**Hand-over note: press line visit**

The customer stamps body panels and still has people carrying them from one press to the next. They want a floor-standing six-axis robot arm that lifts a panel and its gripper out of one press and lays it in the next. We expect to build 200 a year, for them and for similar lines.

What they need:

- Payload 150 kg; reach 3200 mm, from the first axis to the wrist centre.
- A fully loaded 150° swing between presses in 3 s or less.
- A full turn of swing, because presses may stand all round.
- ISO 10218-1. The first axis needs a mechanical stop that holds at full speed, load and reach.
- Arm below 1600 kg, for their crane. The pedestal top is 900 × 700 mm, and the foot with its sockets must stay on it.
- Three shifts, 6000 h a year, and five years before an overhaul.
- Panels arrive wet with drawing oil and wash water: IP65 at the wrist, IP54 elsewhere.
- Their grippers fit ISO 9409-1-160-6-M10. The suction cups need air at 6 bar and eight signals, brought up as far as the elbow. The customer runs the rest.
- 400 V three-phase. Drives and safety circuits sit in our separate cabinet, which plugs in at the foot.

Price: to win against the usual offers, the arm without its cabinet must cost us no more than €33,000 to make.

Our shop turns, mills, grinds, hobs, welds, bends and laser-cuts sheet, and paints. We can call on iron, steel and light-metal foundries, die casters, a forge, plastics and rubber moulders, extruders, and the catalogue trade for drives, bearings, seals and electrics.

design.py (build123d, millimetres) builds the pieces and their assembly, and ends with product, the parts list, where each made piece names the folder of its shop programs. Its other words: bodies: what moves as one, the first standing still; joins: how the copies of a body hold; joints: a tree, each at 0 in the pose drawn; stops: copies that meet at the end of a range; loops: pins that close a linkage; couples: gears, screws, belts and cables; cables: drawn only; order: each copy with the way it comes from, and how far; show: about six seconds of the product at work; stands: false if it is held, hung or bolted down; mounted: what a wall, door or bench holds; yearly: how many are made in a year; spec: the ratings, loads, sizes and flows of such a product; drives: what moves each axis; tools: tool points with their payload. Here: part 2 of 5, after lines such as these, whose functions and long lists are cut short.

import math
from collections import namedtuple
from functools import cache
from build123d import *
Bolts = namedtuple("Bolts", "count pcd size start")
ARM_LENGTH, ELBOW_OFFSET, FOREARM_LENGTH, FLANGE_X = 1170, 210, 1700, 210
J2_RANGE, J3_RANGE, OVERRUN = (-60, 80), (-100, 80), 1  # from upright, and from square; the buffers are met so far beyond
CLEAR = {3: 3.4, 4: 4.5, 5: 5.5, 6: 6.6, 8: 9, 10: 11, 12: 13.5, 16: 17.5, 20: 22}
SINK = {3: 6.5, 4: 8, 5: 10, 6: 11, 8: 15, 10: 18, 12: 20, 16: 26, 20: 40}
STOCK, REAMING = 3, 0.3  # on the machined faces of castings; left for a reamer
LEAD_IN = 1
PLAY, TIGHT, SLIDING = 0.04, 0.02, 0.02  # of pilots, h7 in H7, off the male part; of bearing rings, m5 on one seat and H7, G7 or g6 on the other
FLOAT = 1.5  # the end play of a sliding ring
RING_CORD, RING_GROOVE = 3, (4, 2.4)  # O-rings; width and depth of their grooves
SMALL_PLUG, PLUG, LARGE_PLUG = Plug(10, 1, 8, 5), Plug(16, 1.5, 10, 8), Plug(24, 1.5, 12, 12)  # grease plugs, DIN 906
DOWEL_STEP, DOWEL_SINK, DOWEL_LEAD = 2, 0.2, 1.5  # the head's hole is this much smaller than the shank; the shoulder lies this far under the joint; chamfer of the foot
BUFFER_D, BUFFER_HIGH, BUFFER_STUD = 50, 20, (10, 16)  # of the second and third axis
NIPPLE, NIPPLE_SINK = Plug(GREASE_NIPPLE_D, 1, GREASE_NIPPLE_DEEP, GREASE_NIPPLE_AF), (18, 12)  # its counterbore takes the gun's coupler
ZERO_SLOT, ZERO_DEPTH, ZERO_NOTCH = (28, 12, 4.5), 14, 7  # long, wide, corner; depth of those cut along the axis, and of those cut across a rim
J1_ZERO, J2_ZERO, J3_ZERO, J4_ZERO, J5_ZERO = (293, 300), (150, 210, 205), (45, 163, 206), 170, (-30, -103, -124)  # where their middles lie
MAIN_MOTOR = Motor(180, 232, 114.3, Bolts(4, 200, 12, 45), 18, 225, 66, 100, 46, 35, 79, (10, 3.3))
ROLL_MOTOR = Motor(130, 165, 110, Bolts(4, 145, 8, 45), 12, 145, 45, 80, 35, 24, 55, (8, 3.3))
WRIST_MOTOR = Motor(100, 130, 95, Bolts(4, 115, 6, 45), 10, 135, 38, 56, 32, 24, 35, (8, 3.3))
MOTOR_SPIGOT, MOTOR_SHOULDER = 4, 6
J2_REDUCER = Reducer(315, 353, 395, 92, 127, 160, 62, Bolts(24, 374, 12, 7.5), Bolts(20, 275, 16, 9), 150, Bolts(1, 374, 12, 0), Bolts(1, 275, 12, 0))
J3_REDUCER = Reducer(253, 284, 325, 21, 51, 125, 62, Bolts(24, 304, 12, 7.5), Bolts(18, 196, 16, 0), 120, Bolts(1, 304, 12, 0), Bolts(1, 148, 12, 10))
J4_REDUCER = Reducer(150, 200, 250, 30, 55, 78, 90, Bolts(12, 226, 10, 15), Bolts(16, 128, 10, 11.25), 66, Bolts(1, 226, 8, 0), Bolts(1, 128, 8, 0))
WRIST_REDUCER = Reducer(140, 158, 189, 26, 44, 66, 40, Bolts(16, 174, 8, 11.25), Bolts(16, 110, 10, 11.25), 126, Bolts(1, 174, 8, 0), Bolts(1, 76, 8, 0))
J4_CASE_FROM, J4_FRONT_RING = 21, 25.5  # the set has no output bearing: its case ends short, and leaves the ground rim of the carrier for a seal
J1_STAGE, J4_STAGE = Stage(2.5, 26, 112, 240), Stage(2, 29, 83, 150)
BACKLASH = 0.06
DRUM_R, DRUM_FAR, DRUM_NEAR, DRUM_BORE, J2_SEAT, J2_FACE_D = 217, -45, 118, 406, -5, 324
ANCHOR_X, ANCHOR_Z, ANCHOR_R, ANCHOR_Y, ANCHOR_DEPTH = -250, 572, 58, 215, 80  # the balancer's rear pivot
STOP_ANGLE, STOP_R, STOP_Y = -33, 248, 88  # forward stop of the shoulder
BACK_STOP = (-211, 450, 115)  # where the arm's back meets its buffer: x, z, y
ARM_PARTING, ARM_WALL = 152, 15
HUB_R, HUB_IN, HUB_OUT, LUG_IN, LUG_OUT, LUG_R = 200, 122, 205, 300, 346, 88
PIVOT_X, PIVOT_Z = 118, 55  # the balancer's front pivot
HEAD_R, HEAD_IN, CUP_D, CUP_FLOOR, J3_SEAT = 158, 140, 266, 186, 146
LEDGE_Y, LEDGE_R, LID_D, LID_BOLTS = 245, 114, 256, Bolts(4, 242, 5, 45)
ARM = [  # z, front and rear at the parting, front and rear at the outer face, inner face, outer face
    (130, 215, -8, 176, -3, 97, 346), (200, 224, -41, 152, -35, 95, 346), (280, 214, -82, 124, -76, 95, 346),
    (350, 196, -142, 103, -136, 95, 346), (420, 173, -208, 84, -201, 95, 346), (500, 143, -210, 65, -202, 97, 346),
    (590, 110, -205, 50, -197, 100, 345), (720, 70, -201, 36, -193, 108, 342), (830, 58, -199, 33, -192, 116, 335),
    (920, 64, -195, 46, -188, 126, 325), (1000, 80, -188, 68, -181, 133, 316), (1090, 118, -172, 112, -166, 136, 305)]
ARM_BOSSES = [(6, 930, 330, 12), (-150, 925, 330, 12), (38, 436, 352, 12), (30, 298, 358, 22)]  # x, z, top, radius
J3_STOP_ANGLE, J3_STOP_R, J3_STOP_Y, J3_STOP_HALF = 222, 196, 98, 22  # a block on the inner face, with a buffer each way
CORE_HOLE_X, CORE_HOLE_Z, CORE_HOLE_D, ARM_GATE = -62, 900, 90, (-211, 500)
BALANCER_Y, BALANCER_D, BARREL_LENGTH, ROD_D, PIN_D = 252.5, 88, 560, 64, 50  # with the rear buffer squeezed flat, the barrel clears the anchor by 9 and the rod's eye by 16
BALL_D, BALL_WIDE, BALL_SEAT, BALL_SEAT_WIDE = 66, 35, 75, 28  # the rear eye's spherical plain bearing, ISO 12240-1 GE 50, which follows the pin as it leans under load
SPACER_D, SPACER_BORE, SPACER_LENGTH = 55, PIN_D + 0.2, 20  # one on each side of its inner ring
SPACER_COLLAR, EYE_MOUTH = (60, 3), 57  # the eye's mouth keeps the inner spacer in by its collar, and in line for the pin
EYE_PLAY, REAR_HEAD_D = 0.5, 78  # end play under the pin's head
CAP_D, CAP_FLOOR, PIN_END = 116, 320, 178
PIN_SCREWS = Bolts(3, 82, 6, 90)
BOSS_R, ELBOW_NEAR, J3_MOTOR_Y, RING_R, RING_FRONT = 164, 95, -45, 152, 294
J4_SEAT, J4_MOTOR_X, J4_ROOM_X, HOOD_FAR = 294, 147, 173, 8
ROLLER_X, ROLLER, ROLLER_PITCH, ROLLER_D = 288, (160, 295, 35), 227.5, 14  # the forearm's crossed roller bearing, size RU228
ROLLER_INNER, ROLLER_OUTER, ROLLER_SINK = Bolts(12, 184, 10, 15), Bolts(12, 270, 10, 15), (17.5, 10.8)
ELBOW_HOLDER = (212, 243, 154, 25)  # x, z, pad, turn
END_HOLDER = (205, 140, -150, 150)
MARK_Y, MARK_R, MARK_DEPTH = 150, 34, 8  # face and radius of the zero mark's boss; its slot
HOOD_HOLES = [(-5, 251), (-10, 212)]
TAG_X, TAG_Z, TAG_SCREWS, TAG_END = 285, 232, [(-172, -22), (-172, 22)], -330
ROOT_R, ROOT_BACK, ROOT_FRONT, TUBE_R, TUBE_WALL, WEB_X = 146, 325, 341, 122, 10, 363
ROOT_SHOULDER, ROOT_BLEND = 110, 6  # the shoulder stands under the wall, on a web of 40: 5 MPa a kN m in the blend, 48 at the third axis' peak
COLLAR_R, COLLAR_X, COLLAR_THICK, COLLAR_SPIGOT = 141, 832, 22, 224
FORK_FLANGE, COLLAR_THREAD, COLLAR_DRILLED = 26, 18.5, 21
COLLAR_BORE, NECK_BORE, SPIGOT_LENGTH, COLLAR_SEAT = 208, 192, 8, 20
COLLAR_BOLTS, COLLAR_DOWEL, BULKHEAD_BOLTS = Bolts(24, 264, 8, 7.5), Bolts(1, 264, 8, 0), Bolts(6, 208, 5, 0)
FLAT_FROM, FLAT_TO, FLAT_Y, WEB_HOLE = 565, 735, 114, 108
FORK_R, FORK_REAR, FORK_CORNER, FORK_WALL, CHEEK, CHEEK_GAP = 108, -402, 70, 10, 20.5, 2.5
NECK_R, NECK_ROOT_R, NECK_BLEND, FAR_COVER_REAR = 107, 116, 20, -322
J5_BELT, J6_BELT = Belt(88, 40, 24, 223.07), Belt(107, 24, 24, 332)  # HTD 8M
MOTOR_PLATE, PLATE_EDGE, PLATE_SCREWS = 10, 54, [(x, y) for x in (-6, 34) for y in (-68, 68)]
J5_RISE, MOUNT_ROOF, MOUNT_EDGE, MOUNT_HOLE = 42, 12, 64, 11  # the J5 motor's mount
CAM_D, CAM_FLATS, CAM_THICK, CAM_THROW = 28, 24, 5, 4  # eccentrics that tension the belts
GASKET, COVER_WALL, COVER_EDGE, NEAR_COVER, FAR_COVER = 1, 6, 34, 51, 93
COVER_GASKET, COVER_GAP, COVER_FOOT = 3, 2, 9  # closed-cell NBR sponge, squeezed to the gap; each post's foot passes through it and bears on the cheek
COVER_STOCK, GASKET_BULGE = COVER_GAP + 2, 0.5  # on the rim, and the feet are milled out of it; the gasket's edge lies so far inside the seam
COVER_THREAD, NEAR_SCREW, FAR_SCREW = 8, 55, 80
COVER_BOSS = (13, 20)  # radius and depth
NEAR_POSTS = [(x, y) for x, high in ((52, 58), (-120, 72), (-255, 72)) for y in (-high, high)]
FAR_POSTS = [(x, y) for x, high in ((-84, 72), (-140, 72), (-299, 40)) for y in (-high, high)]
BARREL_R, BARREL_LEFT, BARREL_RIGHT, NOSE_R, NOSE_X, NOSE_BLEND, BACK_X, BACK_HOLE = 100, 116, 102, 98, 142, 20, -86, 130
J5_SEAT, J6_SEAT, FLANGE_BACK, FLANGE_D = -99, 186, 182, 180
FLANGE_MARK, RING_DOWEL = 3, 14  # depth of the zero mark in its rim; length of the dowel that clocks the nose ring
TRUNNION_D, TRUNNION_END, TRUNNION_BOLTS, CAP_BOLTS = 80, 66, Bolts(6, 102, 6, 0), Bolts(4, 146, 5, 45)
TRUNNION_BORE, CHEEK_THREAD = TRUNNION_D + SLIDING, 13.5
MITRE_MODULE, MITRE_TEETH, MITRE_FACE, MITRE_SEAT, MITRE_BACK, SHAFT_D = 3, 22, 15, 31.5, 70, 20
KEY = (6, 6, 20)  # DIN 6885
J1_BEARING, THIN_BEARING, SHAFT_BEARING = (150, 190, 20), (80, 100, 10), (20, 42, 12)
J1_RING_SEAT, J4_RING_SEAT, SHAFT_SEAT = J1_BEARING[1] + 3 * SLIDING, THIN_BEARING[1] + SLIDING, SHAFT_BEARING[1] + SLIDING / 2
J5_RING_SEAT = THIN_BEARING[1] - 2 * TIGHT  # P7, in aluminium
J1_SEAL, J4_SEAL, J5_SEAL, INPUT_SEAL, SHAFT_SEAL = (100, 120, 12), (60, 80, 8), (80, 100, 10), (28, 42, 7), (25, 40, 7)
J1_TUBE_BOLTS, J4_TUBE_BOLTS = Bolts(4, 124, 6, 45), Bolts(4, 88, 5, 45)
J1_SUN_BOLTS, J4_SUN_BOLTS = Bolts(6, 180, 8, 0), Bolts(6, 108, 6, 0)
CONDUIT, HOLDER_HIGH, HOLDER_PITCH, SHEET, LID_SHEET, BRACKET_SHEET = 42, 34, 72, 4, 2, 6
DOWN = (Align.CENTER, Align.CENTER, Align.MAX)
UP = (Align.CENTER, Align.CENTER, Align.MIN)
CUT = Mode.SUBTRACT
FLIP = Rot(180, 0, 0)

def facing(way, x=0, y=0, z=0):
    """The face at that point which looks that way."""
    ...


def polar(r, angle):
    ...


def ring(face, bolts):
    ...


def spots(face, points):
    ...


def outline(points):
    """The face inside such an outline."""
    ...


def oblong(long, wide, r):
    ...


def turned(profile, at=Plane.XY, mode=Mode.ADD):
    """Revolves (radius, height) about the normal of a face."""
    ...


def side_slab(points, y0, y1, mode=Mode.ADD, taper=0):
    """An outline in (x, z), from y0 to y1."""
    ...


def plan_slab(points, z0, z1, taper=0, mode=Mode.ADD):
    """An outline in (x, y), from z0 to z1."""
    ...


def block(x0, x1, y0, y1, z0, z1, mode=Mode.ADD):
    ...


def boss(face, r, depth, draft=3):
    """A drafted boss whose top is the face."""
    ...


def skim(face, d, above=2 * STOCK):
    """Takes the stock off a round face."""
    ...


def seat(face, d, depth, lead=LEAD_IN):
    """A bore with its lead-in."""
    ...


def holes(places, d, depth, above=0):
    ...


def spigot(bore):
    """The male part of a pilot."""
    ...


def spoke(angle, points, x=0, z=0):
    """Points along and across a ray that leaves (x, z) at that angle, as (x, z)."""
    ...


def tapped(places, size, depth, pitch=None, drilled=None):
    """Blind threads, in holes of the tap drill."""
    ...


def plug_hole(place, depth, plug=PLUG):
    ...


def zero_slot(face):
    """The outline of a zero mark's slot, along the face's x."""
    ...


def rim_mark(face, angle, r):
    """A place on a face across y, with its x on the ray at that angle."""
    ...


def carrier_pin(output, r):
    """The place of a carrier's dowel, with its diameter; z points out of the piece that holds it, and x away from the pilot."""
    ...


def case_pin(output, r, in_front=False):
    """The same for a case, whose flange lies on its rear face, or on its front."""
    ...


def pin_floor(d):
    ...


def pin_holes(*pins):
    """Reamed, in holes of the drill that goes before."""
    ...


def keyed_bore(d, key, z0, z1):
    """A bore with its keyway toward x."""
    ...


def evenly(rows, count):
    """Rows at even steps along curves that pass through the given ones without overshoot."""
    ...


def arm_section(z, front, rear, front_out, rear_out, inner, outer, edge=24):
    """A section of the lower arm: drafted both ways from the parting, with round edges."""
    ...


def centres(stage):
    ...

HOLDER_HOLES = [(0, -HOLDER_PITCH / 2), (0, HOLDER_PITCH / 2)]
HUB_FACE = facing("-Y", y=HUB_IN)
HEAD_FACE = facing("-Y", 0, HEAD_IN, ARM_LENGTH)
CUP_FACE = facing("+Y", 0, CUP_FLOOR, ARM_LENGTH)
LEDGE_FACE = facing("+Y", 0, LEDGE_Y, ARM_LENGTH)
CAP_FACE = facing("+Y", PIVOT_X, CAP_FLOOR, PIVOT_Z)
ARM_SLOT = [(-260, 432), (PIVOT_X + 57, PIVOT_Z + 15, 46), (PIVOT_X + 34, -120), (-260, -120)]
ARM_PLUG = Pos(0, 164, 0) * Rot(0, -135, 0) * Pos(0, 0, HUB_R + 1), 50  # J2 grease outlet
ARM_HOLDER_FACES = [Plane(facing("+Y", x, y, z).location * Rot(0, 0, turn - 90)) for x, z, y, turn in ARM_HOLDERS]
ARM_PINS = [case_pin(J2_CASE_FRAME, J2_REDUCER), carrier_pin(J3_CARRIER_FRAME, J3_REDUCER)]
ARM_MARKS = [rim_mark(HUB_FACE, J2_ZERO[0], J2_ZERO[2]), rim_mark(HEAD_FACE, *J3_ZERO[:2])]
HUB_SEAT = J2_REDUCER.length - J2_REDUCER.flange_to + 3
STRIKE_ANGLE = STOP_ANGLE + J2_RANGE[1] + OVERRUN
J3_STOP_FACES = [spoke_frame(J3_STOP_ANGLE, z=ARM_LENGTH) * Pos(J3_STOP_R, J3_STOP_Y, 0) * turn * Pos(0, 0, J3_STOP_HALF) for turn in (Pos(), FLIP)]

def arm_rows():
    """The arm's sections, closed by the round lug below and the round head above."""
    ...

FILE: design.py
@cache
def arm_outside():
    with BuildPart() as arm:
        add(Solid.make_loft([arm_section(*row) for row in evenly(arm_rows(), 44)]))
        turned([(0, 60), (DRUM_R + 9, 60), (DRUM_R + 8, HUB_IN - STOCK), (0, HUB_IN - STOCK)], facing("+Y"), CUT)  # room for the drum
        clear = STOP_R + 36
        side_slab([*spoke(STRIKE_ANGLE, [(0, BUFFER_HIGH), (clear, BUFFER_HIGH)]), *[polar(clear, a) for a in (38, 25, -20)], (0, 0)], 60, HUB_IN - STOCK, CUT)  # room for the forward stop
        side_slab(spoke(STRIKE_ANGLE, [(DRUM_R + 10, BUFFER_HIGH), (clear - 6, BUFFER_HIGH), (clear - 6, 70, 10), (DRUM_R + 10, 70)]), HUB_IN - 8, STOP_Y - 26)  # meets its buffer
        x, z, y = BACK_STOP
        block(x, x + 20, y - 23, ARM_PARTING, z - 30, z + 30)
        side_slab(spoke(J3_STOP_ANGLE, [(J3_STOP_R + r, t * J3_STOP_HALF) for r, t in ((-26, -1), (28, -1), (28, 1), (-26, 1))], z=ARM_LENGTH), HEAD_IN + 8, J3_STOP_Y - 28)
        turned([(0, HUB_IN - STOCK), (HUB_R - 1, HUB_IN - STOCK), (HUB_R + 1, ARM_PARTING), (HUB_R, HUB_OUT, 12), (0, HUB_OUT)], facing("+Y"))
        side_slab([(-60, 100), (-118, 120), (-120, 205, 60), (-196, 408), (-60, 440), (60, 200)], HUB_IN + 3, HUB_OUT)
        block(ARM_GATE[0], ARM_GATE[0] + 12, ARM_PARTING, ARM_PARTING + 30, ARM_GATE[1] - 35, ARM_GATE[1] + 35)
        for x, z, top, r in ARM_BOSSES:
            boss(facing("+Y", x, top, z), r, 20, 8)
        for face in ARM_HOLDER_FACES:
            extrude(face.offset(STOCK) * outline(oblong(36, HOLDER_PITCH + 22, 8)), -24, taper=-5)
    return arm.part


@cache
def arm_slot():
    """The balancer swings in this slot between hub and lug."""
    with BuildPart() as slot:
        side_slab(ARM_SLOT, HUB_OUT, LUG_IN)
    return slot.part


@cache
def arm_rooms():
    rows = [(z, front - ARM_WALL - 2, rear + ARM_WALL, front_out - ARM_WALL - 2, rear_out + ARM_WALL, inner + ARM_WALL, outer - ARM_WALL)
            for z, front, rear, front_out, rear_out, inner, outer in ARM if z >= 420]
    throat = [(132, 194, 134, 160, 134, 140, 322), (200, 198, 62, 132, 62, 138, 324), (280, 186, -25, 102, -22, 124, 327), (350, 170, -100, 82, -96, 113, 328)]
    with BuildPart() as room:
        add(Solid.make_loft([arm_section(*row, edge=16) for row in evenly([*throat, *rows, (1106, 104, -153, 100, -148, 151, 287)], 22)], ruled=True))
        side_slab([(150, 40), (186, 40), (190, 160), (170, 260), (-60, 420), (-168, 392, 8), (-102, 212, 40), (-98, 160)], HUB_IN + 20, HUB_OUT - 17)
        side_slab([(188, 150), (188, 80, 8), (140, 122), (140, 150)], HUB_IN + 24, 245)
        turned([(0, 100), (HUB_R - 2, 100), (HUB_R - 2, HUB_IN + 48, 10), (HUB_R - 10, HUB_IN + 58), (HUB_R - 10, HUB_OUT + 10), (0, HUB_OUT + 10)], facing("+Y"), CUT)
        turned([(0, 100), (HEAD_R - 2, 100), (HEAD_R - 2, 340), (0, 340)], facing("+Y", z=ARM_LENGTH), CUT)
        side_slab([(-10, 400), (-150, 260), (-100, 210), (50, 340)], HUB_OUT + 12, LUG_IN - 12)
        turned([(0, 60), (CORE_HOLE_D / 2, 60), (CORE_HOLE_D / 2, 170), (0, 170)], facing("+Y", CORE_HOLE_X, 0, CORE_HOLE_Z))
    with BuildPart() as cups:
        ledge = LEDGE_Y + STOCK - CUP_FLOOR
        turned([(0, STOCK), (CUP_D / 2 - 2, STOCK, 12), (CUP_D / 2 - 2, ledge - 22, 10), (LEDGE_R, ledge - 20, 3), (LEDGE_R, ledge), (CUP_D / 2 - 2, ledge), (CUP_D / 2 + 1, 150), (0, 150)], CUP_FACE)
        turned([(0, 20), (J3_REDUCER.carrier / 2 - STOCK, 20), (J3_REDUCER.carrier / 2 - STOCK, HEAD_IN + STOCK - J3_SEAT), (0, HEAD_IN + STOCK - J3_SEAT)], HEAD_FACE)
        turned([(0, 5), (J2_REDUCER.pilot / 2 - STOCK, 5), (J2_REDUCER.pilot / 2 - STOCK - 2, -50, 10), (0, -50)], HUB_FACE)
        turned([(0, PIN_END - 15), (PIN_D / 2 + 14, PIN_END - 15, 6), (PIN_D / 2 + 16, HUB_OUT), (0, HUB_OUT)], facing("+Y", PIVOT_X, 0, PIVOT_Z), CUT)
        turned([(0, PIN_END), (PIN_D / 2 - STOCK, PIN_END), (PIN_D / 2 - STOCK, LUG_OUT + 30), (0, LUG_OUT + 30)], facing("+Y", PIVOT_X, 0, PIVOT_Z))
    return room.part, cups.part


def make_lower_arm():
    with BuildPart() as arm:
        add(arm_outside())
        add(arm_slot(), mode=CUT)
        add(arm_rooms(), mode=CUT)
        skim(HUB_FACE, 2 * DRUM_R + 12)
        seat(HUB_FACE, J2_REDUCER.pilot, HUB_SEAT)
        tapped(ring(HUB_FACE, J2_REDUCER.case_bolts), 12, 24)
        skim(HEAD_FACE, 2 * HEAD_R + 8, 10)
        seat(HEAD_FACE, J3_REDUCER.carrier, J3_SEAT - HEAD_IN)
        holes(ring(CUP_FACE, J3_REDUCER.carrier_bolts), CLEAR[16], CUP_FLOOR - J3_SEAT)
        skim(CUP_FACE, 2 * LEDGE_R - 4)
        skim(LEDGE_FACE, LID_D + 3)
        tapped(ring(LEDGE_FACE, LID_BOLTS), 5, 10)
        holes([CAP_FACE.location], CAP_D, 0, above=30)
        seat(CAP_FACE, PIN_D, CAP_FLOOR - PIN_END + 3)
        holes(ring(CAP_FACE, PIN_SCREWS), 6, CAP_FLOOR - LUG_IN)
        for x, z, top, r in ARM_BOSSES:
            tapped([facing("+Y", x, top, z).location], 8, 12)
        for face in ARM_HOLDER_FACES:
            skim(face, HOLDER_PITCH + 34)
            tapped(spots(face, HOLDER_HOLES), 6, 12)
        holes(J3_STOP_FACES[:1], BUFFER_STUD[0], 2 * J3_STOP_HALF)
        pin_holes(*ARM_PINS)
        for face in ARM_MARKS:
            extrude(zero_slot(face), -ZERO_DEPTH, mode=CUT)
        plug_hole(*ARM_PLUG)
    return arm.part


# ---------------------------------------------------------------- Elbow
J3_CASE_FACE = facing("+Y", y=ELBOW_NEAR)
J3_MOTOR_FACE = facing("-Y", y=J3_MOTOR_Y)
ROLL = facing("+X", z=ELBOW_OFFSET)
J4_CASE_FACE = ROLL.offset(J4_SEAT - J4_REDUCER.flange_to)
J4_ROOM_FACE = ROLL.offset(J4_ROOM_X)
J4_MOTOR_Y, J4_MOTOR_Z = polar(centres(J4_STAGE), J4_STAGE.angle)
J4_MOTOR_FACE = Plane(facing("-X", J4_MOTOR_X, J4_MOTOR_Y, ELBOW_OFFSET + J4_MOTOR_Z).location * Rot(0, 0, 15))
ELBOW_HOLDER_FACE = Plane(facing("+Y", ELBOW_HOLDER[0], ELBOW_HOLDER[2], ELBOW_HOLDER[1]).location * Rot(0, 0, ELBOW_HOLDER[3]))
ELBOW_MARK_FACE, ROLL_MARK = rim_mark(facing("+Y", y=MARK_Y), J3_ZERO[0], J3_ZERO[2]), Plane((RING_FRONT, 0, ELBOW_OFFSET + J4_ZERO), (0, 0, 1), (1, 0, 0))
END_HOLDER_FACE = Plane(facing("-Y", END_HOLDER[0], END_HOLDER[2], END_HOLDER[1]).location * Rot(0, 0, END_HOLDER[3]))
J3_CASE_FRAME, J4_FRAME = facing("-Y", y=J3_SEAT), Plane(ROLL.offset(J4_SEAT).location * FLIP)
ELBOW_PINS = [case_pin(J3_CASE_FRAME, J3_REDUCER), case_pin(J4_FRAME, J4_REDUCER)]
ROLLER_FACE, J4_RECESS = ROLL.offset(ROLLER_X), J4_REDUCER.flange_d + 2
HOOD_FACES = [facing("+Y", x, ELBOW_NEAR - 2, z) for x, z in HOOD_HOLES]
STRIKERS = [  # lugs that meet the buffers with the forearm up, and down
    spoke(J3_STOP_ANGLE + end + way * OVERRUN, [(r, way * (J3_STOP_HALF + BUFFER_HIGH + t)) for r, t in ((140, 0), (J3_STOP_R + 26, 0), (J3_STOP_R + 26, 24), (120, 58))])
    for end, way in zip(J3_RANGE, (-1, 1))]
TAG_FACE = facing("+X", TAG_X, 0, TAG_Z)
HOOD_WINDOW, HOOD_SLOT, ELBOW_RECESS = Plane(facing("+Y", 62, ELBOW_NEAR, 258).location * Rot(0, 0, -20)), (70, 24), facing("+Y", 208, 116, 132)
HOOD = [(200, 0), (200, 326), (115, 312, 200), (10, 274, 200), (-62, 228, 20), STRIKERS[0][1], STRIKERS[0][0], (0, 0)]
ELBOW_PLUGS = [
    (Pos(232, 45, 16) * Rot(0, 159, 0), 30, LARGE_PLUG), (Pos(205, 0, ELBOW_OFFSET + RING_R + 6), 74, PLUG),  # J4 grease outlet and inlet
    *[(Rot(0, angle, 0) * Pos(0, 9, BOSS_R + 1), 36, PLUG) for angle in (-165, -95)]]  # those of J3, behind its reducer


@cache
def elbow_outside():
    with BuildPart() as elbow:
        turned([(0, J3_MOTOR_Y - STOCK), (120, J3_MOTOR_Y - STOCK), (BOSS_R, -8, 12), (BOSS_R + 1, 0), (BOSS_R - 1, ELBOW_NEAR + STOCK), (0, ELBOW_NEAR + STOCK)], facing("+Y"))
        turned([(0, J4_MOTOR_X), (112, J4_MOTOR_X, 12), (RING_R - 4, 196, 30), (RING_R, RING_FRONT + STOCK), (0, RING_FRONT + STOCK)], ROLL)
        turned([(0, STOCK), (86, STOCK), (88, -78, 14), (0, -78)], J4_MOTOR_FACE)
        for y in (-44, ELBOW_NEAR - 4):
            side_slab([(281, 120), (281, 34, 8), (100, -35), (60, 100), (170, 150)], 0, y, taper=1.2)
        side_slab(HOOD, HOOD_FAR, ELBOW_NEAR - 2, taper=1.2)
        side_slab(STRIKERS[0], HOOD_FAR, J3_STOP_Y + 24, taper=1.2)
        side_slab(STRIKERS[1], J3_STOP_Y - 36, J3_STOP_Y + 24, taper=1.2)
        side_slab([(98, 150, 12), (122, 210, 25), (186, 200, 25), (184, 116, 20), (150, 92, 12)], ELBOW_NEAR - 10, MARK_Y - 14, taper=3)
        boss(ELBOW_MARK_FACE.offset(STOCK), MARK_R, 70)
        turned([(0, ELBOW_NEAR + STOCK), (BOSS_R + 3, ELBOW_NEAR + STOCK), (BOSS_R + 5, MARK_Y), (0, MARK_Y)], facing("+Y"), CUT)  # room for the reducer's flange
        side_slab([(236, 290, 4), (236, 318, 4), (262, 318, 4), (262, 290, 4)], 90, 138, taper=2)  # lug over the conduit's holder
        extrude(ELBOW_HOLDER_FACE.offset(STOCK) * outline(oblong(36, HOLDER_PITCH + 22, 8)), -70, taper=-3)
        side_slab([(244, 330), (249, 374, 5), (RING_FRONT - 4, 374, 5), (RING_FRONT - 2, 330)], -30, 58)  # lug of the fourth axis' zero mark
        side_slab([(TAG_X - 28, TAG_Z - 36, 6), (TAG_X + STOCK, TAG_Z - 36), (TAG_X + STOCK, TAG_Z + 36), (TAG_X - 28, TAG_Z + 36, 6)], -186, -120)
        extrude(END_HOLDER_FACE.offset(STOCK) * outline(oblong(36, HOLDER_PITCH + 22, 8)), -112, taper=-3)
        boss(Plane(ELBOW_PLUGS[1][0]), 15, 16)
    return elbow.part


@cache
def elbow_rooms():
    """For the J3 reducer, the J4 gears, and the cables under the hood."""
    with BuildPart() as lift:
        turned([(0, J3_MOTOR_Y - 40), (50, J3_MOTOR_Y - 40), (50, 0), (J3_REDUCER.pilot / 2 - STOCK, 0, 12), (J3_REDUCER.pilot / 2 - STOCK, ELBOW_NEAR + 40), (0, ELBOW_NEAR + 40)], facing("+Y"))
    with BuildPart() as roll:
        turned([(0, J4_MOTOR_X - 18), (30, J4_MOTOR_X - 18), (30, J4_ROOM_X + STOCK), (J4_REDUCER.pilot / 2 - STOCK, J4_ROOM_X + STOCK, 4), (J4_REDUCER.pilot / 2 - STOCK, J4_CASE_FACE.origin.X + STOCK),
                (J4_RECESS / 2 - STOCK, J4_CASE_FACE.origin.X + STOCK), (J4_RECESS / 2 - STOCK, RING_FRONT + 40), (0, RING_FRONT + 40)], ROLL)
        side_slab([(164, 10, 8), (262, 48, 6), (262, 64, 6), (209, 68, 10), (209, 128), (179, 128), (153, 128, 10), (124, 112, 6), (154, 62, 120)], -22, ELBOW_NEAR - 25)  # grease store
        turned([(0, 40), (35, 40), (35, -24), (62, -24, 8), (62, -60, 8), (20, -60), (20, -68), (0, -68)], J4_MOTOR_FACE)
        side_slab([(J4_MOTOR_X - 2, BOSS_R + 2, 8), (J4_MOTOR_X - 2, 298, 8), (112, 292, 150), (17, 256, 150), (-42, 216, 20), (-14, BOSS_R + 2, 10)], -13, ELBOW_NEAR - 22)
    return lift.part, roll.part


def make_elbow():
    with BuildPart() as elbow:
        add(elbow_outside())
        add(elbow_rooms(), mode=CUT)
        skim(J3_CASE_FACE, 2 * BOSS_R + 2)
        seat(J3_CASE_FACE, J3_REDUCER.pilot, 77)
        tapped(ring(J3_CASE_FACE, J3_REDUCER.case_bolts), 12, 26)
        skim(J3_MOTOR_FACE, 246)
        seat(J3_MOTOR_FACE, MAIN_MOTOR.pilot, 46)
        tapped(ring(J3_MOTOR_FACE, MAIN_MOTOR.bolts), 12, 24)
        skim(ROLL.offset(RING_FRONT), 2 * RING_R + 4)
        seat(ROLL.offset(RING_FRONT), ROLLER[1] + PLAY, RING_FRONT - ROLLER_X, LEAD_IN / 2)
        tapped(ring(ROLLER_FACE, ROLLER_OUTER), 10, 24)
        skim(J4_CASE_FACE, J4_RECESS, RING_FRONT - J4_CASE_FACE.origin.X)
        seat(J4_CASE_FACE, J4_REDUCER.pilot, 25)
        tapped(ring(J4_CASE_FACE, J4_REDUCER.case_bolts), 10, 18)
        skim(J4_ROOM_FACE, THIN_BEARING[1] + 10)
        seat(J4_ROOM_FACE, J4_RING_SEAT, THIN_BEARING[2] + FLOAT)
        seat(J4_ROOM_FACE.offset(-THIN_BEARING[2] - FLOAT), J4_SEAL[1], J4_SEAL[2] + 3 - FLOAT)
        holes([J4_ROOM_FACE.location], J4_SEAL[0] + 6, 30)
        skim(J4_MOTOR_FACE, ROLL_MOTOR.corner + 1, 25)
        seat(J4_MOTOR_FACE, ROLL_MOTOR.pilot, 8)
        tapped(ring(J4_MOTOR_FACE, ROLL_MOTOR.bolts), 8, 15)
        skim(ELBOW_MARK_FACE, 2 * MARK_R + 2)
        extrude(zero_slot(ELBOW_MARK_FACE), -MARK_DEPTH, mode=CUT)
        extrude(zero_slot(ROLL_MARK), -ZERO_DEPTH, mode=CUT)
        for face in (ELBOW_HOLDER_FACE, END_HOLDER_FACE):
            skim(face, HOLDER_PITCH + 34)
            tapped(spots(face, HOLDER_HOLES), 6, 12)
        tapped([face.location for face in HOOD_FACES], 8, 12)
        pin_holes(*ELBOW_PINS)
        block(TAG_X, TAG_X + 10, -194, -154, TAG_Z - 40, TAG_Z + 40, CUT)
        tapped(spots(TAG_FACE, TAG_SCREWS), 6, 12)
        with BuildSketch(HOOD_WINDOW):
            SlotOverall(*HOOD_SLOT)
        extrude(amount=-25, mode=CUT)
        holes([ELBOW_RECESS.location], 50, 22, above=25)
        for plug in ELBOW_PLUGS:
            plug_hole(*plug)
    return elbow.part


# ---------------------------------------------------------------- Forearm tube, along its own z
ALONG = Rot(0, 90, 0) * Rot(0, 0, 90)
TUBE_WEB_FACE = Plane.XY.offset(WEB_X)
TUBE_COLLAR_BACK = facing("-Z", z=COLLAR_X - COLLAR_THICK)
TUBE_BORE_R = TUBE_R - TUBE_WALL
TUBE_PIN = carrier_pin(facing("-Z", z=J4_SEAT), J4_REDUCER)
WEB_FLAT, WEB_GROOVE = ROLLER_INNER.pcd + 24, 5
TUBE_ROOT = [  # the spigot in the bearing, and the shoulder that touches its inner ring only
    (spigot(ROLLER[0]) / 2, ROLLER_X, -LEAD_IN), (spigot(ROLLER[0]) / 2, ROLLER_X + ROLLER[2], 1), (ROOT_SHOULDER, ROLLER_X + ROLLER[2]),
    (ROOT_SHOULDER + ROOT_BLEND / 2, ROOT_BACK, ROOT_BLEND), (ROOT_R + 1, ROOT_BACK)]
TUBE_MARK = Plane((0, ROOT_R, ROOT_BACK + 4), (0, 0, 1), (0, 1, 0))

@cache
def tube_outside():
    with BuildPart() as tube:
        back = COLLAR_X - COLLAR_THICK - STOCK
        nose, shoulder = ROLLER[0] / 2 + STOCK, ROLLER_X + ROLLER[2] - STOCK
        turned([(0, ROLLER_X - STOCK), (nose, ROLLER_X - STOCK), (nose, shoulder, 3), (ROOT_R, shoulder), (ROOT_R, ROOT_FRONT - 9, 3), (ROOT_R - 10, ROOT_FRONT - 8),
                (ROOT_R - 11, ROOT_FRONT, 4), (TUBE_R + 2, ROOT_FRONT + 2, 10), (TUBE_R, back, 3), (COLLAR_R, back), (COLLAR_R, COLLAR_X + STOCK), (0, COLLAR_X + STOCK)])
        for side in (1, -1):
            extrude(facing("-Y") * outline([(side * x, z) for x, z in ((FLAT_Y, FLAT_FROM + 14), (FLAT_Y, FLAT_TO - 14), (FLAT_Y + 12, FLAT_TO + 6), (FLAT_Y + 12, FLAT_FROM - 6))]), 70, both=True, mode=CUT)
    return tube.part


@cache
def tube_room():
    with BuildPart() as room:
        r = FLAT_Y - TUBE_WALL + 2
        turned([(0, ROLLER_X - 50), (WEB_HOLE / 2 - STOCK, ROLLER_X - 50), (WEB_HOLE / 2 - STOCK, WEB_X + STOCK), (WEB_FLAT / 2 - 4, WEB_X + STOCK),
                (WEB_FLAT / 2, WEB_X - 1), (ROOT_SHOULDER, WEB_X - 1, 5), (TUBE_BORE_R, WEB_X + 70), (TUBE_BORE_R, FLAT_FROM - 50), (r, FLAT_FROM),
                (r, FLAT_TO + 20), (COLLAR_BORE / 2, COLLAR_X - 25), (COLLAR_BORE / 2, COLLAR_X + 60), (0, COLLAR_X + 60)])
    return room.part


def make_forearm_tube():
    with BuildPart() as tube:
        add(tube_outside())
        add(tube_room(), mode=CUT)
        root = facing("-Z", z=ROLLER_X)
        turned([(0, ROLLER_X), *TUBE_ROOT, (ROOT_R + 1, ROLLER_X - 10), (0, ROLLER_X - 10)], mode=CUT)
        seat(root, J4_REDUCER.carrier, J4_SEAT - ROLLER_X)
        holes([root.location], WEB_HOLE, WEB_X + STOCK - ROLLER_X)
        skim(TUBE_WEB_FACE, WEB_FLAT, WEB_GROOVE)
        holes([*ring(TUBE_WEB_FACE, J4_REDUCER.carrier_bolts), *ring(TUBE_WEB_FACE, ROLLER_INNER)], CLEAR[10], WEB_X - J4_SEAT)
        holes(TUBE_PIN[:1], TUBE_PIN[1], pin_floor(TUBE_PIN[1]))
        skim(Plane.XY.offset(COLLAR_X), 2 * COLLAR_R + 2)
        seat(Plane.XY.offset(COLLAR_X), COLLAR_SPIGOT, COLLAR_SEAT)
        turned([(TUBE_R + 1, 0), (COLLAR_R + 1, 0), (COLLAR_R + 1, STOCK + 1), (TUBE_R + 1, STOCK + 1)], TUBE_COLLAR_BACK, CUT)
        holes(ring(TUBE_COLLAR_BACK, COLLAR_BOLTS), CLEAR[8], COLLAR_THICK)
        holes(ring(TUBE_COLLAR_BACK, COLLAR_DOWEL), COLLAR_DOWEL.size - DOWEL_STEP, COLLAR_THICK)
        extrude(zero_slot(TUBE_MARK), -ZERO_NOTCH, mode=CUT)
    return tube.part


# ---------------------------------------------------------------- Fork, from the wrist centre
FORK_END = COLLAR_X - FOREARM_LENGTH
FORK_COLLAR = facing("-X", x=FORK_END)
NEAR_Y, FAR_Y = BARREL_LEFT + CHEEK_GAP + CHEEK, -BARREL_RIGHT - CHEEK_GAP - CHEEK
NEAR_FACE, FAR_FACE = facing("+Y", y=NEAR_Y), facing("-Y", y=FAR_Y)
J5_MOTOR_X, J6_MOTOR_X = -J5_BELT.centres, -J6_BELT.centres
MOTOR_WINDOW = (108, 118)
FORK_PADS = [(facing("-Z", -298, 0, -FORK_R - 8), (32, 80), 28), (facing("-Z", -690, 0, -NECK_ROOT_R - 6), (40, 56), 16)]  # face, size, half the holes' pitch
PAD_HOLES = [place for face, _, y in FORK_PADS for place in spots(face, [(0, -y), (0, y)])]
J5_OUTPUT, SPIGOT_END = facing("-Y", y=J5_SEAT), FORK_COLLAR.offset(SPIGOT_LENGTH)
FORK_PINS = [case_pin(J5_OUTPUT, WRIST_REDUCER, in_front=True), (ring(FORK_COLLAR, COLLAR_DOWEL)[0], COLLAR_DOWEL.size)]
FORK_MARK = Plane((*J5_ZERO[:2], -FORK_R), (0, 1, 0), (0, 0, -1))
CAM_SCREWS = [face.location * Pos(x + CAM_D / 2, CAM_THROW) for face, x in ((FAR_FACE, J5_MOTOR_X + MOUNT_EDGE), (NEAR_FACE, J6_MOTOR_X + PLATE_EDGE))]


def cheek_outline(rear, inset=0):
    r, corner = FORK_R - inset, FORK_CORNER - inset
    return [(r, r, r), (rear + inset, r, corner), (rear + inset, -r, corner), (r, -r, r)]


def fork_slot():
    """Between the cheeks, deeper toward top and bottom, where the wrist's nose swings in."""
    levels = [(-FORK_R - 6, -202, 2.2), (-52, -157, 1), (0, -154, 0), (52, -157, 1), (FORK_R + 6, -202, 2.2)]
    left, right = NEAR_Y - CHEEK, FAR_Y + CHEEK
    plans = [Pos(0, 0, z) * outline([(FORK_R + 20, left + draft), (root, left + draft, 32), (root, right - draft, 32), (FORK_R + 20, right - draft)]) for z, root, draft in levels]
    return Solid.make_loft([plan.outer_wire() for plan in plans], ruled=True)


@cache
def fork_outside():
    with BuildPart() as fork:
        side_slab(cheek_outline(FORK_REAR), FAR_Y - STOCK, NEAR_Y + STOCK)
        plan_slab([(FAR_COVER_REAR + 2, FAR_Y - 5), (FORK_REAR - 10, -76), (FORK_REAR - 10, FAR_Y - 5)], -FORK_R - 5, FORK_R + 5, mode=CUT)
        add(fork_slot(), mode=CUT)
        turned([(0, SPIGOT_LENGTH + STOCK), (COLLAR_SPIGOT / 2 + STOCK, SPIGOT_LENGTH + STOCK), (COLLAR_SPIGOT / 2 + STOCK, STOCK), (COLLAR_R, STOCK), (COLLAR_R, -FORK_FLANGE + 4, 5), (COLLAR_R - 9, -FORK_FLANGE),
                (COLLAR_R - 12, -COLLAR_THICK - 12, 4), (NECK_ROOT_R, -COLLAR_THICK - 14, 10), (NECK_R + 1, FORK_END - FORK_REAR + 2 * NECK_BLEND), (NECK_R, FORK_END - FORK_REAR - 20),
                (NECK_R - 5, FORK_END - FORK_REAR - 85), (0, FORK_END - FORK_REAR - 85)], FORK_COLLAR)
        fillet(fork.edges(Select.NEW), NECK_BLEND)
        for face, size, _ in FORK_PADS:
            extrude(face * outline(oblong(*size, 6)), -18, taper=-8)
    return fork.part


@cache
def fork_room():
    """The tube's bore and the motor room with its two windows."""
    with BuildPart() as room:
        side_slab([(-204, FORK_R - FORK_WALL, 6), (FORK_REAR + FORK_WALL, FORK_R - FORK_WALL, 60), (FORK_REAR + FORK_WALL, FORK_WALL - FORK_R, 60), (-204, FORK_WALL - FORK_R, 6), (-167, -54, 6), (-167, 54, 6)], FAR_Y + 17, NEAR_Y - 17)
        plan_slab([(FAR_COVER_REAR - 12, -109), (FORK_REAR + 4, -72), (FORK_REAR + 4, -109)], -FORK_R, FORK_R, mode=CUT)
        turned([(0, 70), (NECK_BORE / 2, 70), (NECK_BORE / 2, -30), (NECK_ROOT_R - FORK_WALL, -60), (NECK_R - FORK_WALL, FORK_END - FORK_REAR + 20),
                (NECK_R - FORK_WALL - 22, FORK_END - FORK_REAR - 20), (0, FORK_END - FORK_REAR - 20)], FORK_COLLAR)
        for face, x in ((NEAR_FACE, J6_MOTOR_X), (FAR_FACE, J5_MOTOR_X)):
            extrude(face.location * Pos(x, 0, 40) * outline(oblong(*MOTOR_WINDOW, 12)), -70)
    return room.part


def plate_screws(face, x):
    return spots(face, [(x + dx, y) for dx, y in PLATE_SCREWS])


def make_fork():
    with BuildPart() as fork:
        add(fork_outside())
        add(fork_room(), mode=CUT)
        turned([(0, SPIGOT_LENGTH), (spigot(COLLAR_SPIGOT) / 2, SPIGOT_LENGTH, -LEAD_IN), (spigot(COLLAR_SPIGOT) / 2, 0), (COLLAR_R + 2, 0), (COLLAR_R + 2, 14), (0, 14)], FORK_COLLAR, CUT)
        tapped(ring(FORK_COLLAR, COLLAR_BOLTS), 8, COLLAR_THREAD, drilled=COLLAR_DRILLED)
        for y, beyond in ((NEAR_Y, 10), (FAR_Y, -10)):
            block(FORK_REAR - 5, FORK_R + 5, y, y + beyond, -FORK_R - 5, FORK_R + 5, CUT)
        holes([NEAR_FACE.location], TRUNNION_D + 2 * RING_GROOVE[0], RING_GROOVE[1])
        seat(NEAR_FACE.offset(-RING_GROOVE[1]), TRUNNION_BORE, 25, LEAD_IN / 2)
        seat(FAR_FACE, WRIST_REDUCER.pilot, 25)
        tapped(ring(NEAR_FACE, TRUNNION_BOLTS), 6, CHEEK_THREAD)
        holes(ring(FAR_FACE, WRIST_REDUCER.case_bolts), 8, CHEEK + 1)
        tapped(ring(SPIGOT_END, BULKHEAD_BOLTS), 5, 13)
        tapped(CAM_SCREWS, 6, 16)
        pin_holes(*FORK_PINS)
        for face, x, posts in ((NEAR_FACE, J6_MOTOR_X, NEAR_POSTS), (FAR_FACE, J5_MOTOR_X, FAR_POSTS)):
            holes(plate_screws(face, x), 6, 20)
            tapped(spots(face, posts), 5, 10)
        tapped(PAD_HOLES, 8, 9)
        extrude(zero_slot(FORK_MARK), -ZERO_NOTCH, mode=CUT)
    return fork.part


# ---------------------------------------------------------------- Wrist covers, from their rims
def cover_outside(rear, high, posts):
    with BuildPart() as cover:
        plan_slab(cheek_outline(rear, -0.1), -COVER_STOCK, high, 2)
        fillet(cover.faces().sort_by(Axis.Z)[-1].edges(), COVER_EDGE)
        for x, y in posts:
            if x - rear < COVER_EDGE:  # a flat for the drill, where a screw stands in the round edge
                boss(facing("+Z", x, y, high), *COVER_BOSS)
        with BuildPart(mode=CUT) as room:
            plan_slab(cheek_outline(rear, COVER_WALL), -COVER_STOCK, high - COVER_WALL, 2)
            fillet(room.faces().sort_by(Axis.Z)[-1].edges(), COVER_EDGE - COVER_WALL)
        for x, y in posts:
            boss(facing("-Z", x, y, -COVER_STOCK), 7, high + COVER_STOCK - COVER_WALL + 1, 1.5)
    return cover.part


def cover_sink(high, screw):
    return high + COVER_GAP + COVER_THREAD - screw


def cover(rear, high, posts, screw):
    with BuildPart() as lid:
        add(cover_outside(rear, high, posts))
        block(rear - 5, FORK_R + 5, -FORK_R - 5, FORK_R + 5, -10, 0, CUT)
        with Locations(*posts):
            Cylinder(COVER_FOOT / 2, COVER_GAP, align=DOWN)
        holes(spots(Plane.XY.offset(high), posts), CLEAR[5], high + COVER_GAP)
        holes(spots(Plane.XY.offset(high), posts), SINK[5], cover_sink(high, screw))
    return lid.part


def make_left_cover():
    return cover(FORK_REAR, NEAR_COVER, NEAR_POSTS, NEAR_SCREW)


def make_right_cover():
    return cover(FAR_COVER_REAR, FAR_COVER, FAR_POSTS, FAR_SCREW)


# ---------------------------------------------------------------- Wrist body
NOSE_FACE, BACK_FACE = facing("+X", x=NOSE_X), facing("-X", x=BACK_X)
BARREL_NEAR, BARREL_FAR = facing("+Y", y=BARREL_LEFT), facing("-Y", y=-BARREL_RIGHT)
WRIST_PLUGS = [(Pos(98, 0, 0) * Rot(turn, 0, 0) * Pos(0, 0, NOSE_R), 40) for turn in (-45, 135)]
J6_FRAME = Plane(facing("+X", x=J6_SEAT).location * FLIP)
WRIST_PINS = [carrier_pin(J5_OUTPUT, WRIST_REDUCER), case_pin(J6_FRAME, WRIST_REDUCER)]
WRIST_PAD, ROOM_WALL_Y = (facing("+Z", x=29, z=BARREL_R + 3), (50, 40, 5)), -67
WRIST_LUG = facing("-Z", J5_ZERO[0], -86, -BARREL_R - 18), (40, 24, 4)  # under the barrel, for the zero mark
WRIST_MARK = Plane((J5_ZERO[0], -BARREL_RIGHT, J5_ZERO[2]), (0, 0, -1), (0, -1, 0))


@cache
def wrist_outside():
    with BuildPart() as wrist:
        left, right = BARREL_LEFT + STOCK, -BARREL_RIGHT - STOCK
        turned([(0, right), (BARREL_R, right, 8), (BARREL_R, left, 8), (0, left)], facing("+Y"))
        turned([(0, 0), (NOSE_R, 0), (NOSE_R, NOSE_X + STOCK), (0, NOSE_X + STOCK)], facing("+X"))
        fillet(wrist.edges().filter_by(GeomType.BSPLINE), NOSE_BLEND)
        turned([(0, STOCK), (81, STOCK), (86, -45), (0, -45)], BACK_FACE)
        extrude(WRIST_PAD[0] * outline(oblong(*WRIST_PAD[1])), -14, taper=-8)
        extrude(WRIST_LUG[0] * outline(oblong(*WRIST_LUG[1])), -38, taper=-3)
        block(BACK_X - 20, BACK_X - STOCK, -130, 130, -110, 110, CUT)
    return wrist.part


@cache
def wrist_room():
    with BuildPart() as room:
        back, nose = BACK_HOLE / 2 - STOCK, WRIST_REDUCER.pilot / 2 - STOCK
        turned([(0, BACK_X - 40), (back, BACK_X - 40), (back, BACK_X + 24), (74, -25, 20), (74, 105, 10), (nose, 115), (nose, NOSE_X + 40), (0, NOSE_X + 40)], facing("+X"))
        plan_slab([(BACK_X, ROOM_WALL_Y), (75, ROOM_WALL_Y, 30), (100, -80), (BACK_X, -80)], -80, 80, mode=CUT)  # metal for the J5 reducer's screws
        turned([(0, 0), (42, 0), (42, BARREL_LEFT + 40), (0, BARREL_LEFT + 40)], facing("+Y"))
    return room.part


def make_wrist_body():
    with BuildPart() as wrist:
        add(wrist_outside())
        add(wrist_room(), mode=CUT)
        skim(NOSE_FACE, 2 * NOSE_R + 4)
        seat(NOSE_FACE, WRIST_REDUCER.pilot, 24)
        tapped(ring(NOSE_FACE, WRIST_REDUCER.case_bolts), 8, 22)
        block(BACK_X - 10, BACK_X, -130, 130, -110, 110, CUT)
        seat(BACK_FACE, BACK_HOLE, 34)
        tapped(ring(BACK_FACE, CAP_BOLTS), 5, 12)
        skim(BARREL_NEAR, 2 * BARREL_R + 4)
        seat(BARREL_NEAR, J5_RING_SEAT, 22)
        holes([BARREL_NEAR.location], THIN_BEARING[1] - 7, 62)
        skim(BARREL_FAR, 2 * BARREL_R + 4)
        seat(BARREL_FAR, WRIST_REDUCER.carrier, J5_SEAT + BARREL_RIGHT)
        tapped(ring(J5_OUTPUT, WRIST_REDUCER.carrier_bolts), 10, 22.5, drilled=25.5)
        pin_holes(*WRIST_PINS)
        extrude(zero_slot(WRIST_MARK), -ZERO_DEPTH, mode=CUT)
        for place, depth in WRIST_PLUGS:
            plug_hole(place, depth)
    return wrist.part


# ---------------------------------------------------------------- Gears
# Cut from tempered blanks and hardened by induction on the teeth alone, so that they stay round without a gear grinder
def flank_angle(module, teeth, r, backlash=BACKLASH):
    """Half the angle that an involute tooth takes up at radius r."""
    pitch, pressure = module * teeth / 2, math.radians(20)
    involute = lambda a: math.tan(a) - a
    return (math.pi * module - 2 * backlash) / (4 * pitch) + involute(pressure) - involute(math.acos(min(pitch * math.cos(pressure) / r, 1)))


def spur(module, teeth):
    """A spur gear's outline, with a tooth on x."""
    root, tip = module * (teeth / 2 - 1.25), module * (teeth / 2 + 1)
    radii = [root + module * f for f in (0.4, 0.8, 1.25, 1.75, 2.25)]
    flank = [(r, flank_angle(module, teeth, r)) for r in radii]
    flank = [(root, flank[0][1] + 0.27 * module / root), (root + 0.1 * module, flank[0][1] + 0.1 * module / root), *flank]
    edges, step = [], 2 * math.pi / teeth
    at = lambda r, a: Vector(r * math.cos(a), r * math.sin(a))
    for k in range(teeth):
        rising, falling = [at(r, k * step - a) for r, a in flank], [at(r, k * step + a) for r, a in flank[::-1]]
        edges += [Edge.make_spline(rising), Edge.make_three_point_arc(rising[-1], at(tip, k * step), falling[0]), Edge.make_spline(falling),
                  Edge.make_three_point_arc(falling[-1], at(root, (k + 0.5) * step), at(root, (k + 1) * step - flank[0][1]))]
    return Face(Wire(edges))


Pinion = namedtuple("Pinion", "stage motor hub teeth_from")
Wheel = namedtuple("Wheel", "stage bearing bolts sun_d sun_seat bore rim teeth_from teeth_to shoulder sink tight")
J1_PINION, J4_PINION = Pinion(J1_STAGE, MAIN_MOTOR, 54, 44), Pinion(J4_STAGE, ROLL_MOTOR, 42, 27)
J1_WHEEL = Wheel(J1_STAGE, J1_BEARING, J1_SUN_BOLTS, 204, 131, 108, 216, 12, 40, 56, 10, 2 * TIGHT)
J4_WHEEL = Wheel(J4_STAGE, THIN_BEARING, J4_SUN_BOLTS, 124, 90, 64, 136, 6, 24, 31, 7, TIGHT)
WHEEL_RECESS = 4


def pinion_profile(p):
    tip, end, bore = p.stage.module * (p.stage.pinion / 2 + 1), p.motor.shaft + 1, p.motor.shaft_d / 2
    outside = [(p.hub / 2, MOTOR_SHOULDER, -1), (p.hub / 2, p.teeth_from), (tip, p.teeth_from), (tip, end)]
    return outside, [(bore, MOTOR_SHOULDER, -0.5), (bore, end, -0.5)]


def hollow(outside, inside):
    """The section of a turned piece; both profiles rise along z."""
    return [*outside, *inside[::-1]]


def pinion(p):
    outside, inside = pinion_profile(p)
    with BuildPart() as gear:
        extrude(Pos(0, 0, p.teeth_from) * spur(p.stage.module, p.stage.pinion), p.motor.shaft + 1 - p.teeth_from)
        turned([(0, MOTOR_SHOULDER), *outside[:2], (0, p.teeth_from)])
        seat(facing("-Z", z=MOTOR_SHOULDER), p.motor.shaft_d, 2, 0.5)
        seat(facing("+Z", z=p.motor.shaft + 1), p.motor.shaft_d, 2, 0.5)
        keyed_bore(p.motor.shaft_d, p.motor.key, MOTOR_SHOULDER, p.motor.shaft + 1)
    return gear.part


def make_j1_pinion():
    return pinion(J1_PINION)


def make_j4_pinion():
    return pinion(J4_PINION)


def wheel_profile(w):
    tip, hub, top = w.stage.module * (w.stage.wheel / 2 + 1), (w.bearing[0] + w.tight) / 2, w.shoulder + w.bearing[2]
    step = w.bearing[0] / 2 + 0.25 * w.bearing[2]
    outside = [(w.rim / 2, -WHEEL_RECESS, -1), (w.rim / 2, w.teeth_from), (tip, w.teeth_from), (tip, w.teeth_to), (step, w.teeth_to), (step, w.shoulder), (hub, w.shoulder), (hub, top, -1)]
    return outside, [(w.sun_d / 2, -WHEEL_RECESS, -1), (w.sun_d / 2, 0), (w.bore / 2, 0), (w.bore / 2, top, -1)]


def wheel(w):
    outside, inside = wheel_profile(w)
    with BuildPart() as gear:
        extrude(Pos(0, 0, w.teeth_from) * spur(w.stage.module, w.stage.wheel), w.teeth_to - w.teeth_from)
        holes([Pos(0, 0, w.teeth_to)], w.bore, w.teeth_to)
        turned(hollow([*outside[:2], (w.rim / 2, w.teeth_to), *outside[4:]], inside))
        places = ring(Plane.XY.offset(w.teeth_to), w.bolts)
        holes(places, CLEAR[w.bolts.size], w.teeth_to)
        holes(places, SINK[w.bolts.size], w.sink)
    return gear.part


def make_j1_centre_gear():
    return wheel(J1_WHEEL)


def make_j4_centre_gear():
    return wheel(J4_WHEEL)


# ---------------------------------------------------------------- Turned pieces
Tube = namedtuple("Tube", "d bore flange_d flange length bolts")
J1_TUBE, J4_TUBE = Tube(J1_SEAL[0], 88, 140, 8, 245, J1_TUBE_BOLTS), Tube(J4_SEAL[0], 50, 102, 6, 152, J4_TUBE_BOLTS)


def tube_profile(t):
    return [(t.flange_d / 2, -t.flange, -0.5), (t.flange_d / 2, 0), (t.d / 2, 0), (t.d / 2, t.length, -2)], [(t.bore / 2, -t.flange, -2), (t.bore / 2, t.length, -2)]


def cable_tube(t):
    with BuildPart() as tube:
        turned(hollow(*tube_profile(t)))
        holes(ring(Plane.XY, t.bolts), CLEAR[t.bolts.size], t.flange)
    return tube.part


def make_j1_cable_tube():
    return cable_tube(J1_TUBE)


def make_j4_cable_tube():
    return cable_tube(J4_TUBE)


def solid(outside):
    """The section of a turned piece without a bore."""
    return [(0, outside[0][1]), *outside, (0, outside[-1][1])]


PIN_R, PIN_HEAD, PIN_FLANGE, PIN_SINK, CAP_SINK = (PIN_D - SLIDING) / 2, 6, 12, 6.5, 11.4
EYE_END = 2 * SPACER_LENGTH + BALL_WIDE + EYE_PLAY
FRONT_PIN = [(PIN_R, PIN_END - CAP_FLOOR, -2), (PIN_R, 0), (52, 0), (52, PIN_FLANGE, -1)]
REAR_PIN = [(PIN_R, -ANCHOR_DEPTH, -2), (PIN_R, EYE_END), (REAR_HEAD_D / 2, EYE_END), (REAR_HEAD_D / 2, EYE_END + PIN_HEAD, -1)]
EYE_SPACER = ([(SPACER_COLLAR[0] / 2, 0, -0.3), (SPACER_COLLAR[0] / 2, SPACER_COLLAR[1]), (SPACER_D / 2, SPACER_COLLAR[1]), (SPACER_D / 2, SPACER_LENGTH, -0.3)],
              [(SPACER_BORE / 2, 0, -0.3), (SPACER_BORE / 2, SPACER_LENGTH, -0.3)])
GreaseWay = namedtuple("GreaseWay", "x top middle")  # from a nipple sunk in the pin's head, out between the eye's two bearings
FRONT_WAY, GREASE_HOLE = GreaseWay(14, PIN_FLANGE, BALANCER_Y - CAP_FLOOR), 4


def nipple_seat(way):
    return Pos(way.x, 0, way.top - NIPPLE_SINK[1])


def grease_bore(way):
    """How deep it runs under the nipple."""
    return way.top - NIPPLE_SINK[1] - way.middle + GREASE_HOLE / 2


def grease_outlet(way):
    return facing("+X", PIN_R, 0, way.middle).location


def grease_way(way):
    holes([Pos(way.x, 0, way.top)], *NIPPLE_SINK)
    plug_hole(nipple_seat(way), grease_bore(way), NIPPLE)
    holes([grease_outlet(way)], GREASE_HOLE, PIN_R - way.x)


def make_front_pin():
    """The needles run straight on it. Its nipple lies under the cap."""
    with BuildPart() as pin:
        turned(solid(FRONT_PIN))
        places = ring(Plane.XY.offset(PIN_FLANGE), PIN_SCREWS)
        holes(places, CLEAR[6], PIN_FLANGE)
        holes(places, SINK[6], PIN_SINK)
        tapped([Pos(0, 0, PIN_FLANGE)], 5, 12)  # holds the cap, and draws the pin
        grease_way(FRONT_WAY)
    return pin.part


def make_rear_pin():
    with BuildPart() as pin:
        turned(solid(REAR_PIN))
        tapped([facing("-Z", z=-ANCHOR_DEPTH).location], 16, 28)
    return pin.part


def make_eye_spacer():
    """Its collar lies against the ball."""
    with BuildPart() as spacer:
        turned(hollow(*EYE_SPACER))
    return spacer.part


def make_pivot_cap():
    with BuildPart() as cap:
        Cylinder(CAP_D / 2 - 0.5, SHEET, align=UP)
        seat(Plane.XY.offset(SHEET), CLEAR[5], SHEET, (CAP_SINK - CLEAR[5]) / 2)
    return cap.part


TRUNNION_FLANGE, TRUNNION_SINK, CLIP_GROOVE = 12, 6.5, (44.5, 1.85)
OUTER_BEARING_Y = NEAR_Y + MOTOR_SHOULDER - SHAFT_BEARING[2]
TRUNNION_R, SEAL_FROM = (TRUNNION_D - SLIDING) / 2, MITRE_BACK + SHAFT_BEARING[2] + 4
TRUNNION = ([(TRUNNION_R, TRUNNION_END - NEAR_Y, -2), (TRUNNION_R, 0), (60, 0), (60, TRUNNION_FLANGE, -1)],
            [(r, y - NEAR_Y, *edge) for r, y, *edge in (  # seats of the floating bearing, the seal, and the bearing that locates the shaft
                (SHAFT_SEAT / 2, TRUNNION_END, -1), (SHAFT_SEAT / 2, SEAL_FROM - FLOAT), (SHAFT_SEAL[1] / 2, SEAL_FROM - FLOAT, -0.3), (SHAFT_SEAL[1] / 2, SEAL_FROM + SHAFT_SEAL[2]),
                (18, SEAL_FROM + SHAFT_SEAL[2]), (18, OUTER_BEARING_Y), (SHAFT_SEAT / 2, OUTER_BEARING_Y), (SHAFT_SEAT / 2, NEAR_Y + TRUNNION_FLANGE, -1))])
SHAFT_FROM, SHAFT_TO = MITRE_SEAT + 0.5, NEAR_Y + WRIST_MOTOR.shaft
JOURNAL_R, TRACK_R = (SHAFT_D + TIGHT / 2) / 2, SHAFT_SEAL[0] / 2  # k5, under the bearings and the keyed hubs alike
CROSS_SHAFT = [(JOURNAL_R, SHAFT_FROM, -1), (JOURNAL_R, MITRE_BACK + SHAFT_BEARING[2]), (TRACK_R, MITRE_BACK + SHAFT_BEARING[2], -1), (TRACK_R, OUTER_BEARING_Y),
               (JOURNAL_R, OUTER_BEARING_Y), (JOURNAL_R, SHAFT_TO, -1)]
KEY_PLACES, KEY_DEPTH = (SHAFT_FROM + 18, SHAFT_TO - 12.5), 3.5


def make_trunnion():
    with BuildPart() as sleeve:
        turned(hollow(*TRUNNION))
        holes([Pos(0, 0, MOTOR_SHOULDER + CLIP_GROOVE[1])], *CLIP_GROOVE)
        places = ring(Plane.XY.offset(TRUNNION_FLANGE), TRUNNION_BOLTS)
        holes(places, CLEAR[6], TRUNNION_FLANGE)
        holes(places, SINK[6], TRUNNION_SINK)
    return sleeve.part


def key_seat(z):
    return Plane((SHAFT_D / 2 - KEY_DEPTH, 0, z), (0, 0, 1), (1, 0, 0))


def make_cross_shaft():
    with BuildPart() as shaft:
        turned(solid(CROSS_SHAFT))
        tapped([facing("-Z", z=SHAFT_FROM).location, Pos(0, 0, SHAFT_TO)], 6, 15)
        with BuildSketch(*[key_seat(z) for z in KEY_PLACES]):
            SlotOverall(KEY[2], KEY[0])
        extrude(amount=KEY[1], mode=CUT)
    return shaft.part


RING_STEP, RING_HIGH, RING_WEB = WRIST_REDUCER.flange_to - WRIST_REDUCER.flange_from, FLANGE_BACK - NOSE_X - 2, 8
RING_SKIRT, RING_BORE = WRIST_REDUCER.flange_d / 2 + 0.3, WRIST_REDUCER.pilot / 2 + 0.03
NOSE_RING = ([(NOSE_R, 0.5, -0.5), (NOSE_R, RING_HIGH, -1.5)],
             [(RING_SKIRT, 0.5, -0.5), (RING_SKIRT, RING_STEP), (RING_BORE, RING_STEP, -1), (RING_BORE, RING_STEP + RING_WEB), (RING_SKIRT, RING_STEP + RING_WEB), (RING_SKIRT, RING_HIGH)])
FLANGE_THICK, FLANGE_SEAT = FLANGE_X - FLANGE_BACK, J6_SEAT - FLANGE_BACK
TOOL_FLANGE = [(FLANGE_D / 2, 0, -1), (FLANGE_D / 2, FLANGE_THICK, -2)]
CAP_THICK, CAP_GROOVE = 6, (BACK_HOLE - 4.8, -7, -3)
WRIST_CAP = [(BACK_HOLE / 2 - 0.03, -10, -1), (BACK_HOLE / 2 - 0.03, 0), (80, 0), (80, CAP_THICK, -1)]
FLANGE_PIN = carrier_pin(facing("-Z", z=FLANGE_SEAT), WRIST_REDUCER)
MARK_FACE, NOSE_MARK = facing("-Z", x=FLANGE_D / 2 - FLANGE_MARK + ZERO_SLOT[0] / 2), facing("+Z", NOSE_R, 0, RING_HIGH)
RING_PIN = ring(Plane.XY.offset(RING_STEP + RING_WEB), WRIST_REDUCER.case_dowel)[0]
HOUSING_RIM, HOUSING_ROOF, HOUSING_TOP = 70, 68.5, 77  # of the J5 reducer's grease housing, from the output face
J5_HOUSING = ([(WRIST_REDUCER.flange_d / 2, WRIST_REDUCER.flange_to, -0.5), (WRIST_REDUCER.flange_d / 2, HOUSING_RIM, -0.5), (WRIST_REDUCER.pilot / 2, HOUSING_RIM), (WRIST_REDUCER.pilot / 2, HOUSING_TOP, -1)],
              [(WRIST_REDUCER.pilot / 2, WRIST_REDUCER.flange_to, -LEAD_IN), (WRIST_REDUCER.pilot / 2, WRIST_REDUCER.length + 0.5), (72, WRIST_REDUCER.length + 0.5), (72, HOUSING_ROOF),
               (INPUT_SEAL[1] / 2, HOUSING_ROOF, -0.5), (INPUT_SEAL[1] / 2, HOUSING_ROOF + INPUT_SEAL[2]), (16, HOUSING_ROOF + INPUT_SEAL[2]), (16, HOUSING_TOP)])
HOUSING_PLUGS = ring(Plane.XY.offset(HOUSING_TOP), Bolts(2, 128, SMALL_PLUG.size, 90))  # inlet and outlet, clear of pulley and belt


def make_nose_ring():
    with BuildPart() as nose:
        turned(hollow(*NOSE_RING))
        holes(ring(Plane.XY.offset(RING_STEP + RING_WEB), WRIST_REDUCER.case_bolts), CLEAR[8], RING_WEB)
        holes([RING_PIN], WRIST_REDUCER.case_dowel.size, RING_WEB)
        extrude(zero_slot(NOSE_MARK), -ZERO_NOTCH, mode=CUT)
    return nose.part


SEAL_RING_FROM, SEAL_RING_STEP, SEAL_RING_SINK = J4_SEAT - ROLLER_X + 1, J4_CASE_FROM - 0.5, 13  # from the reducer's output face
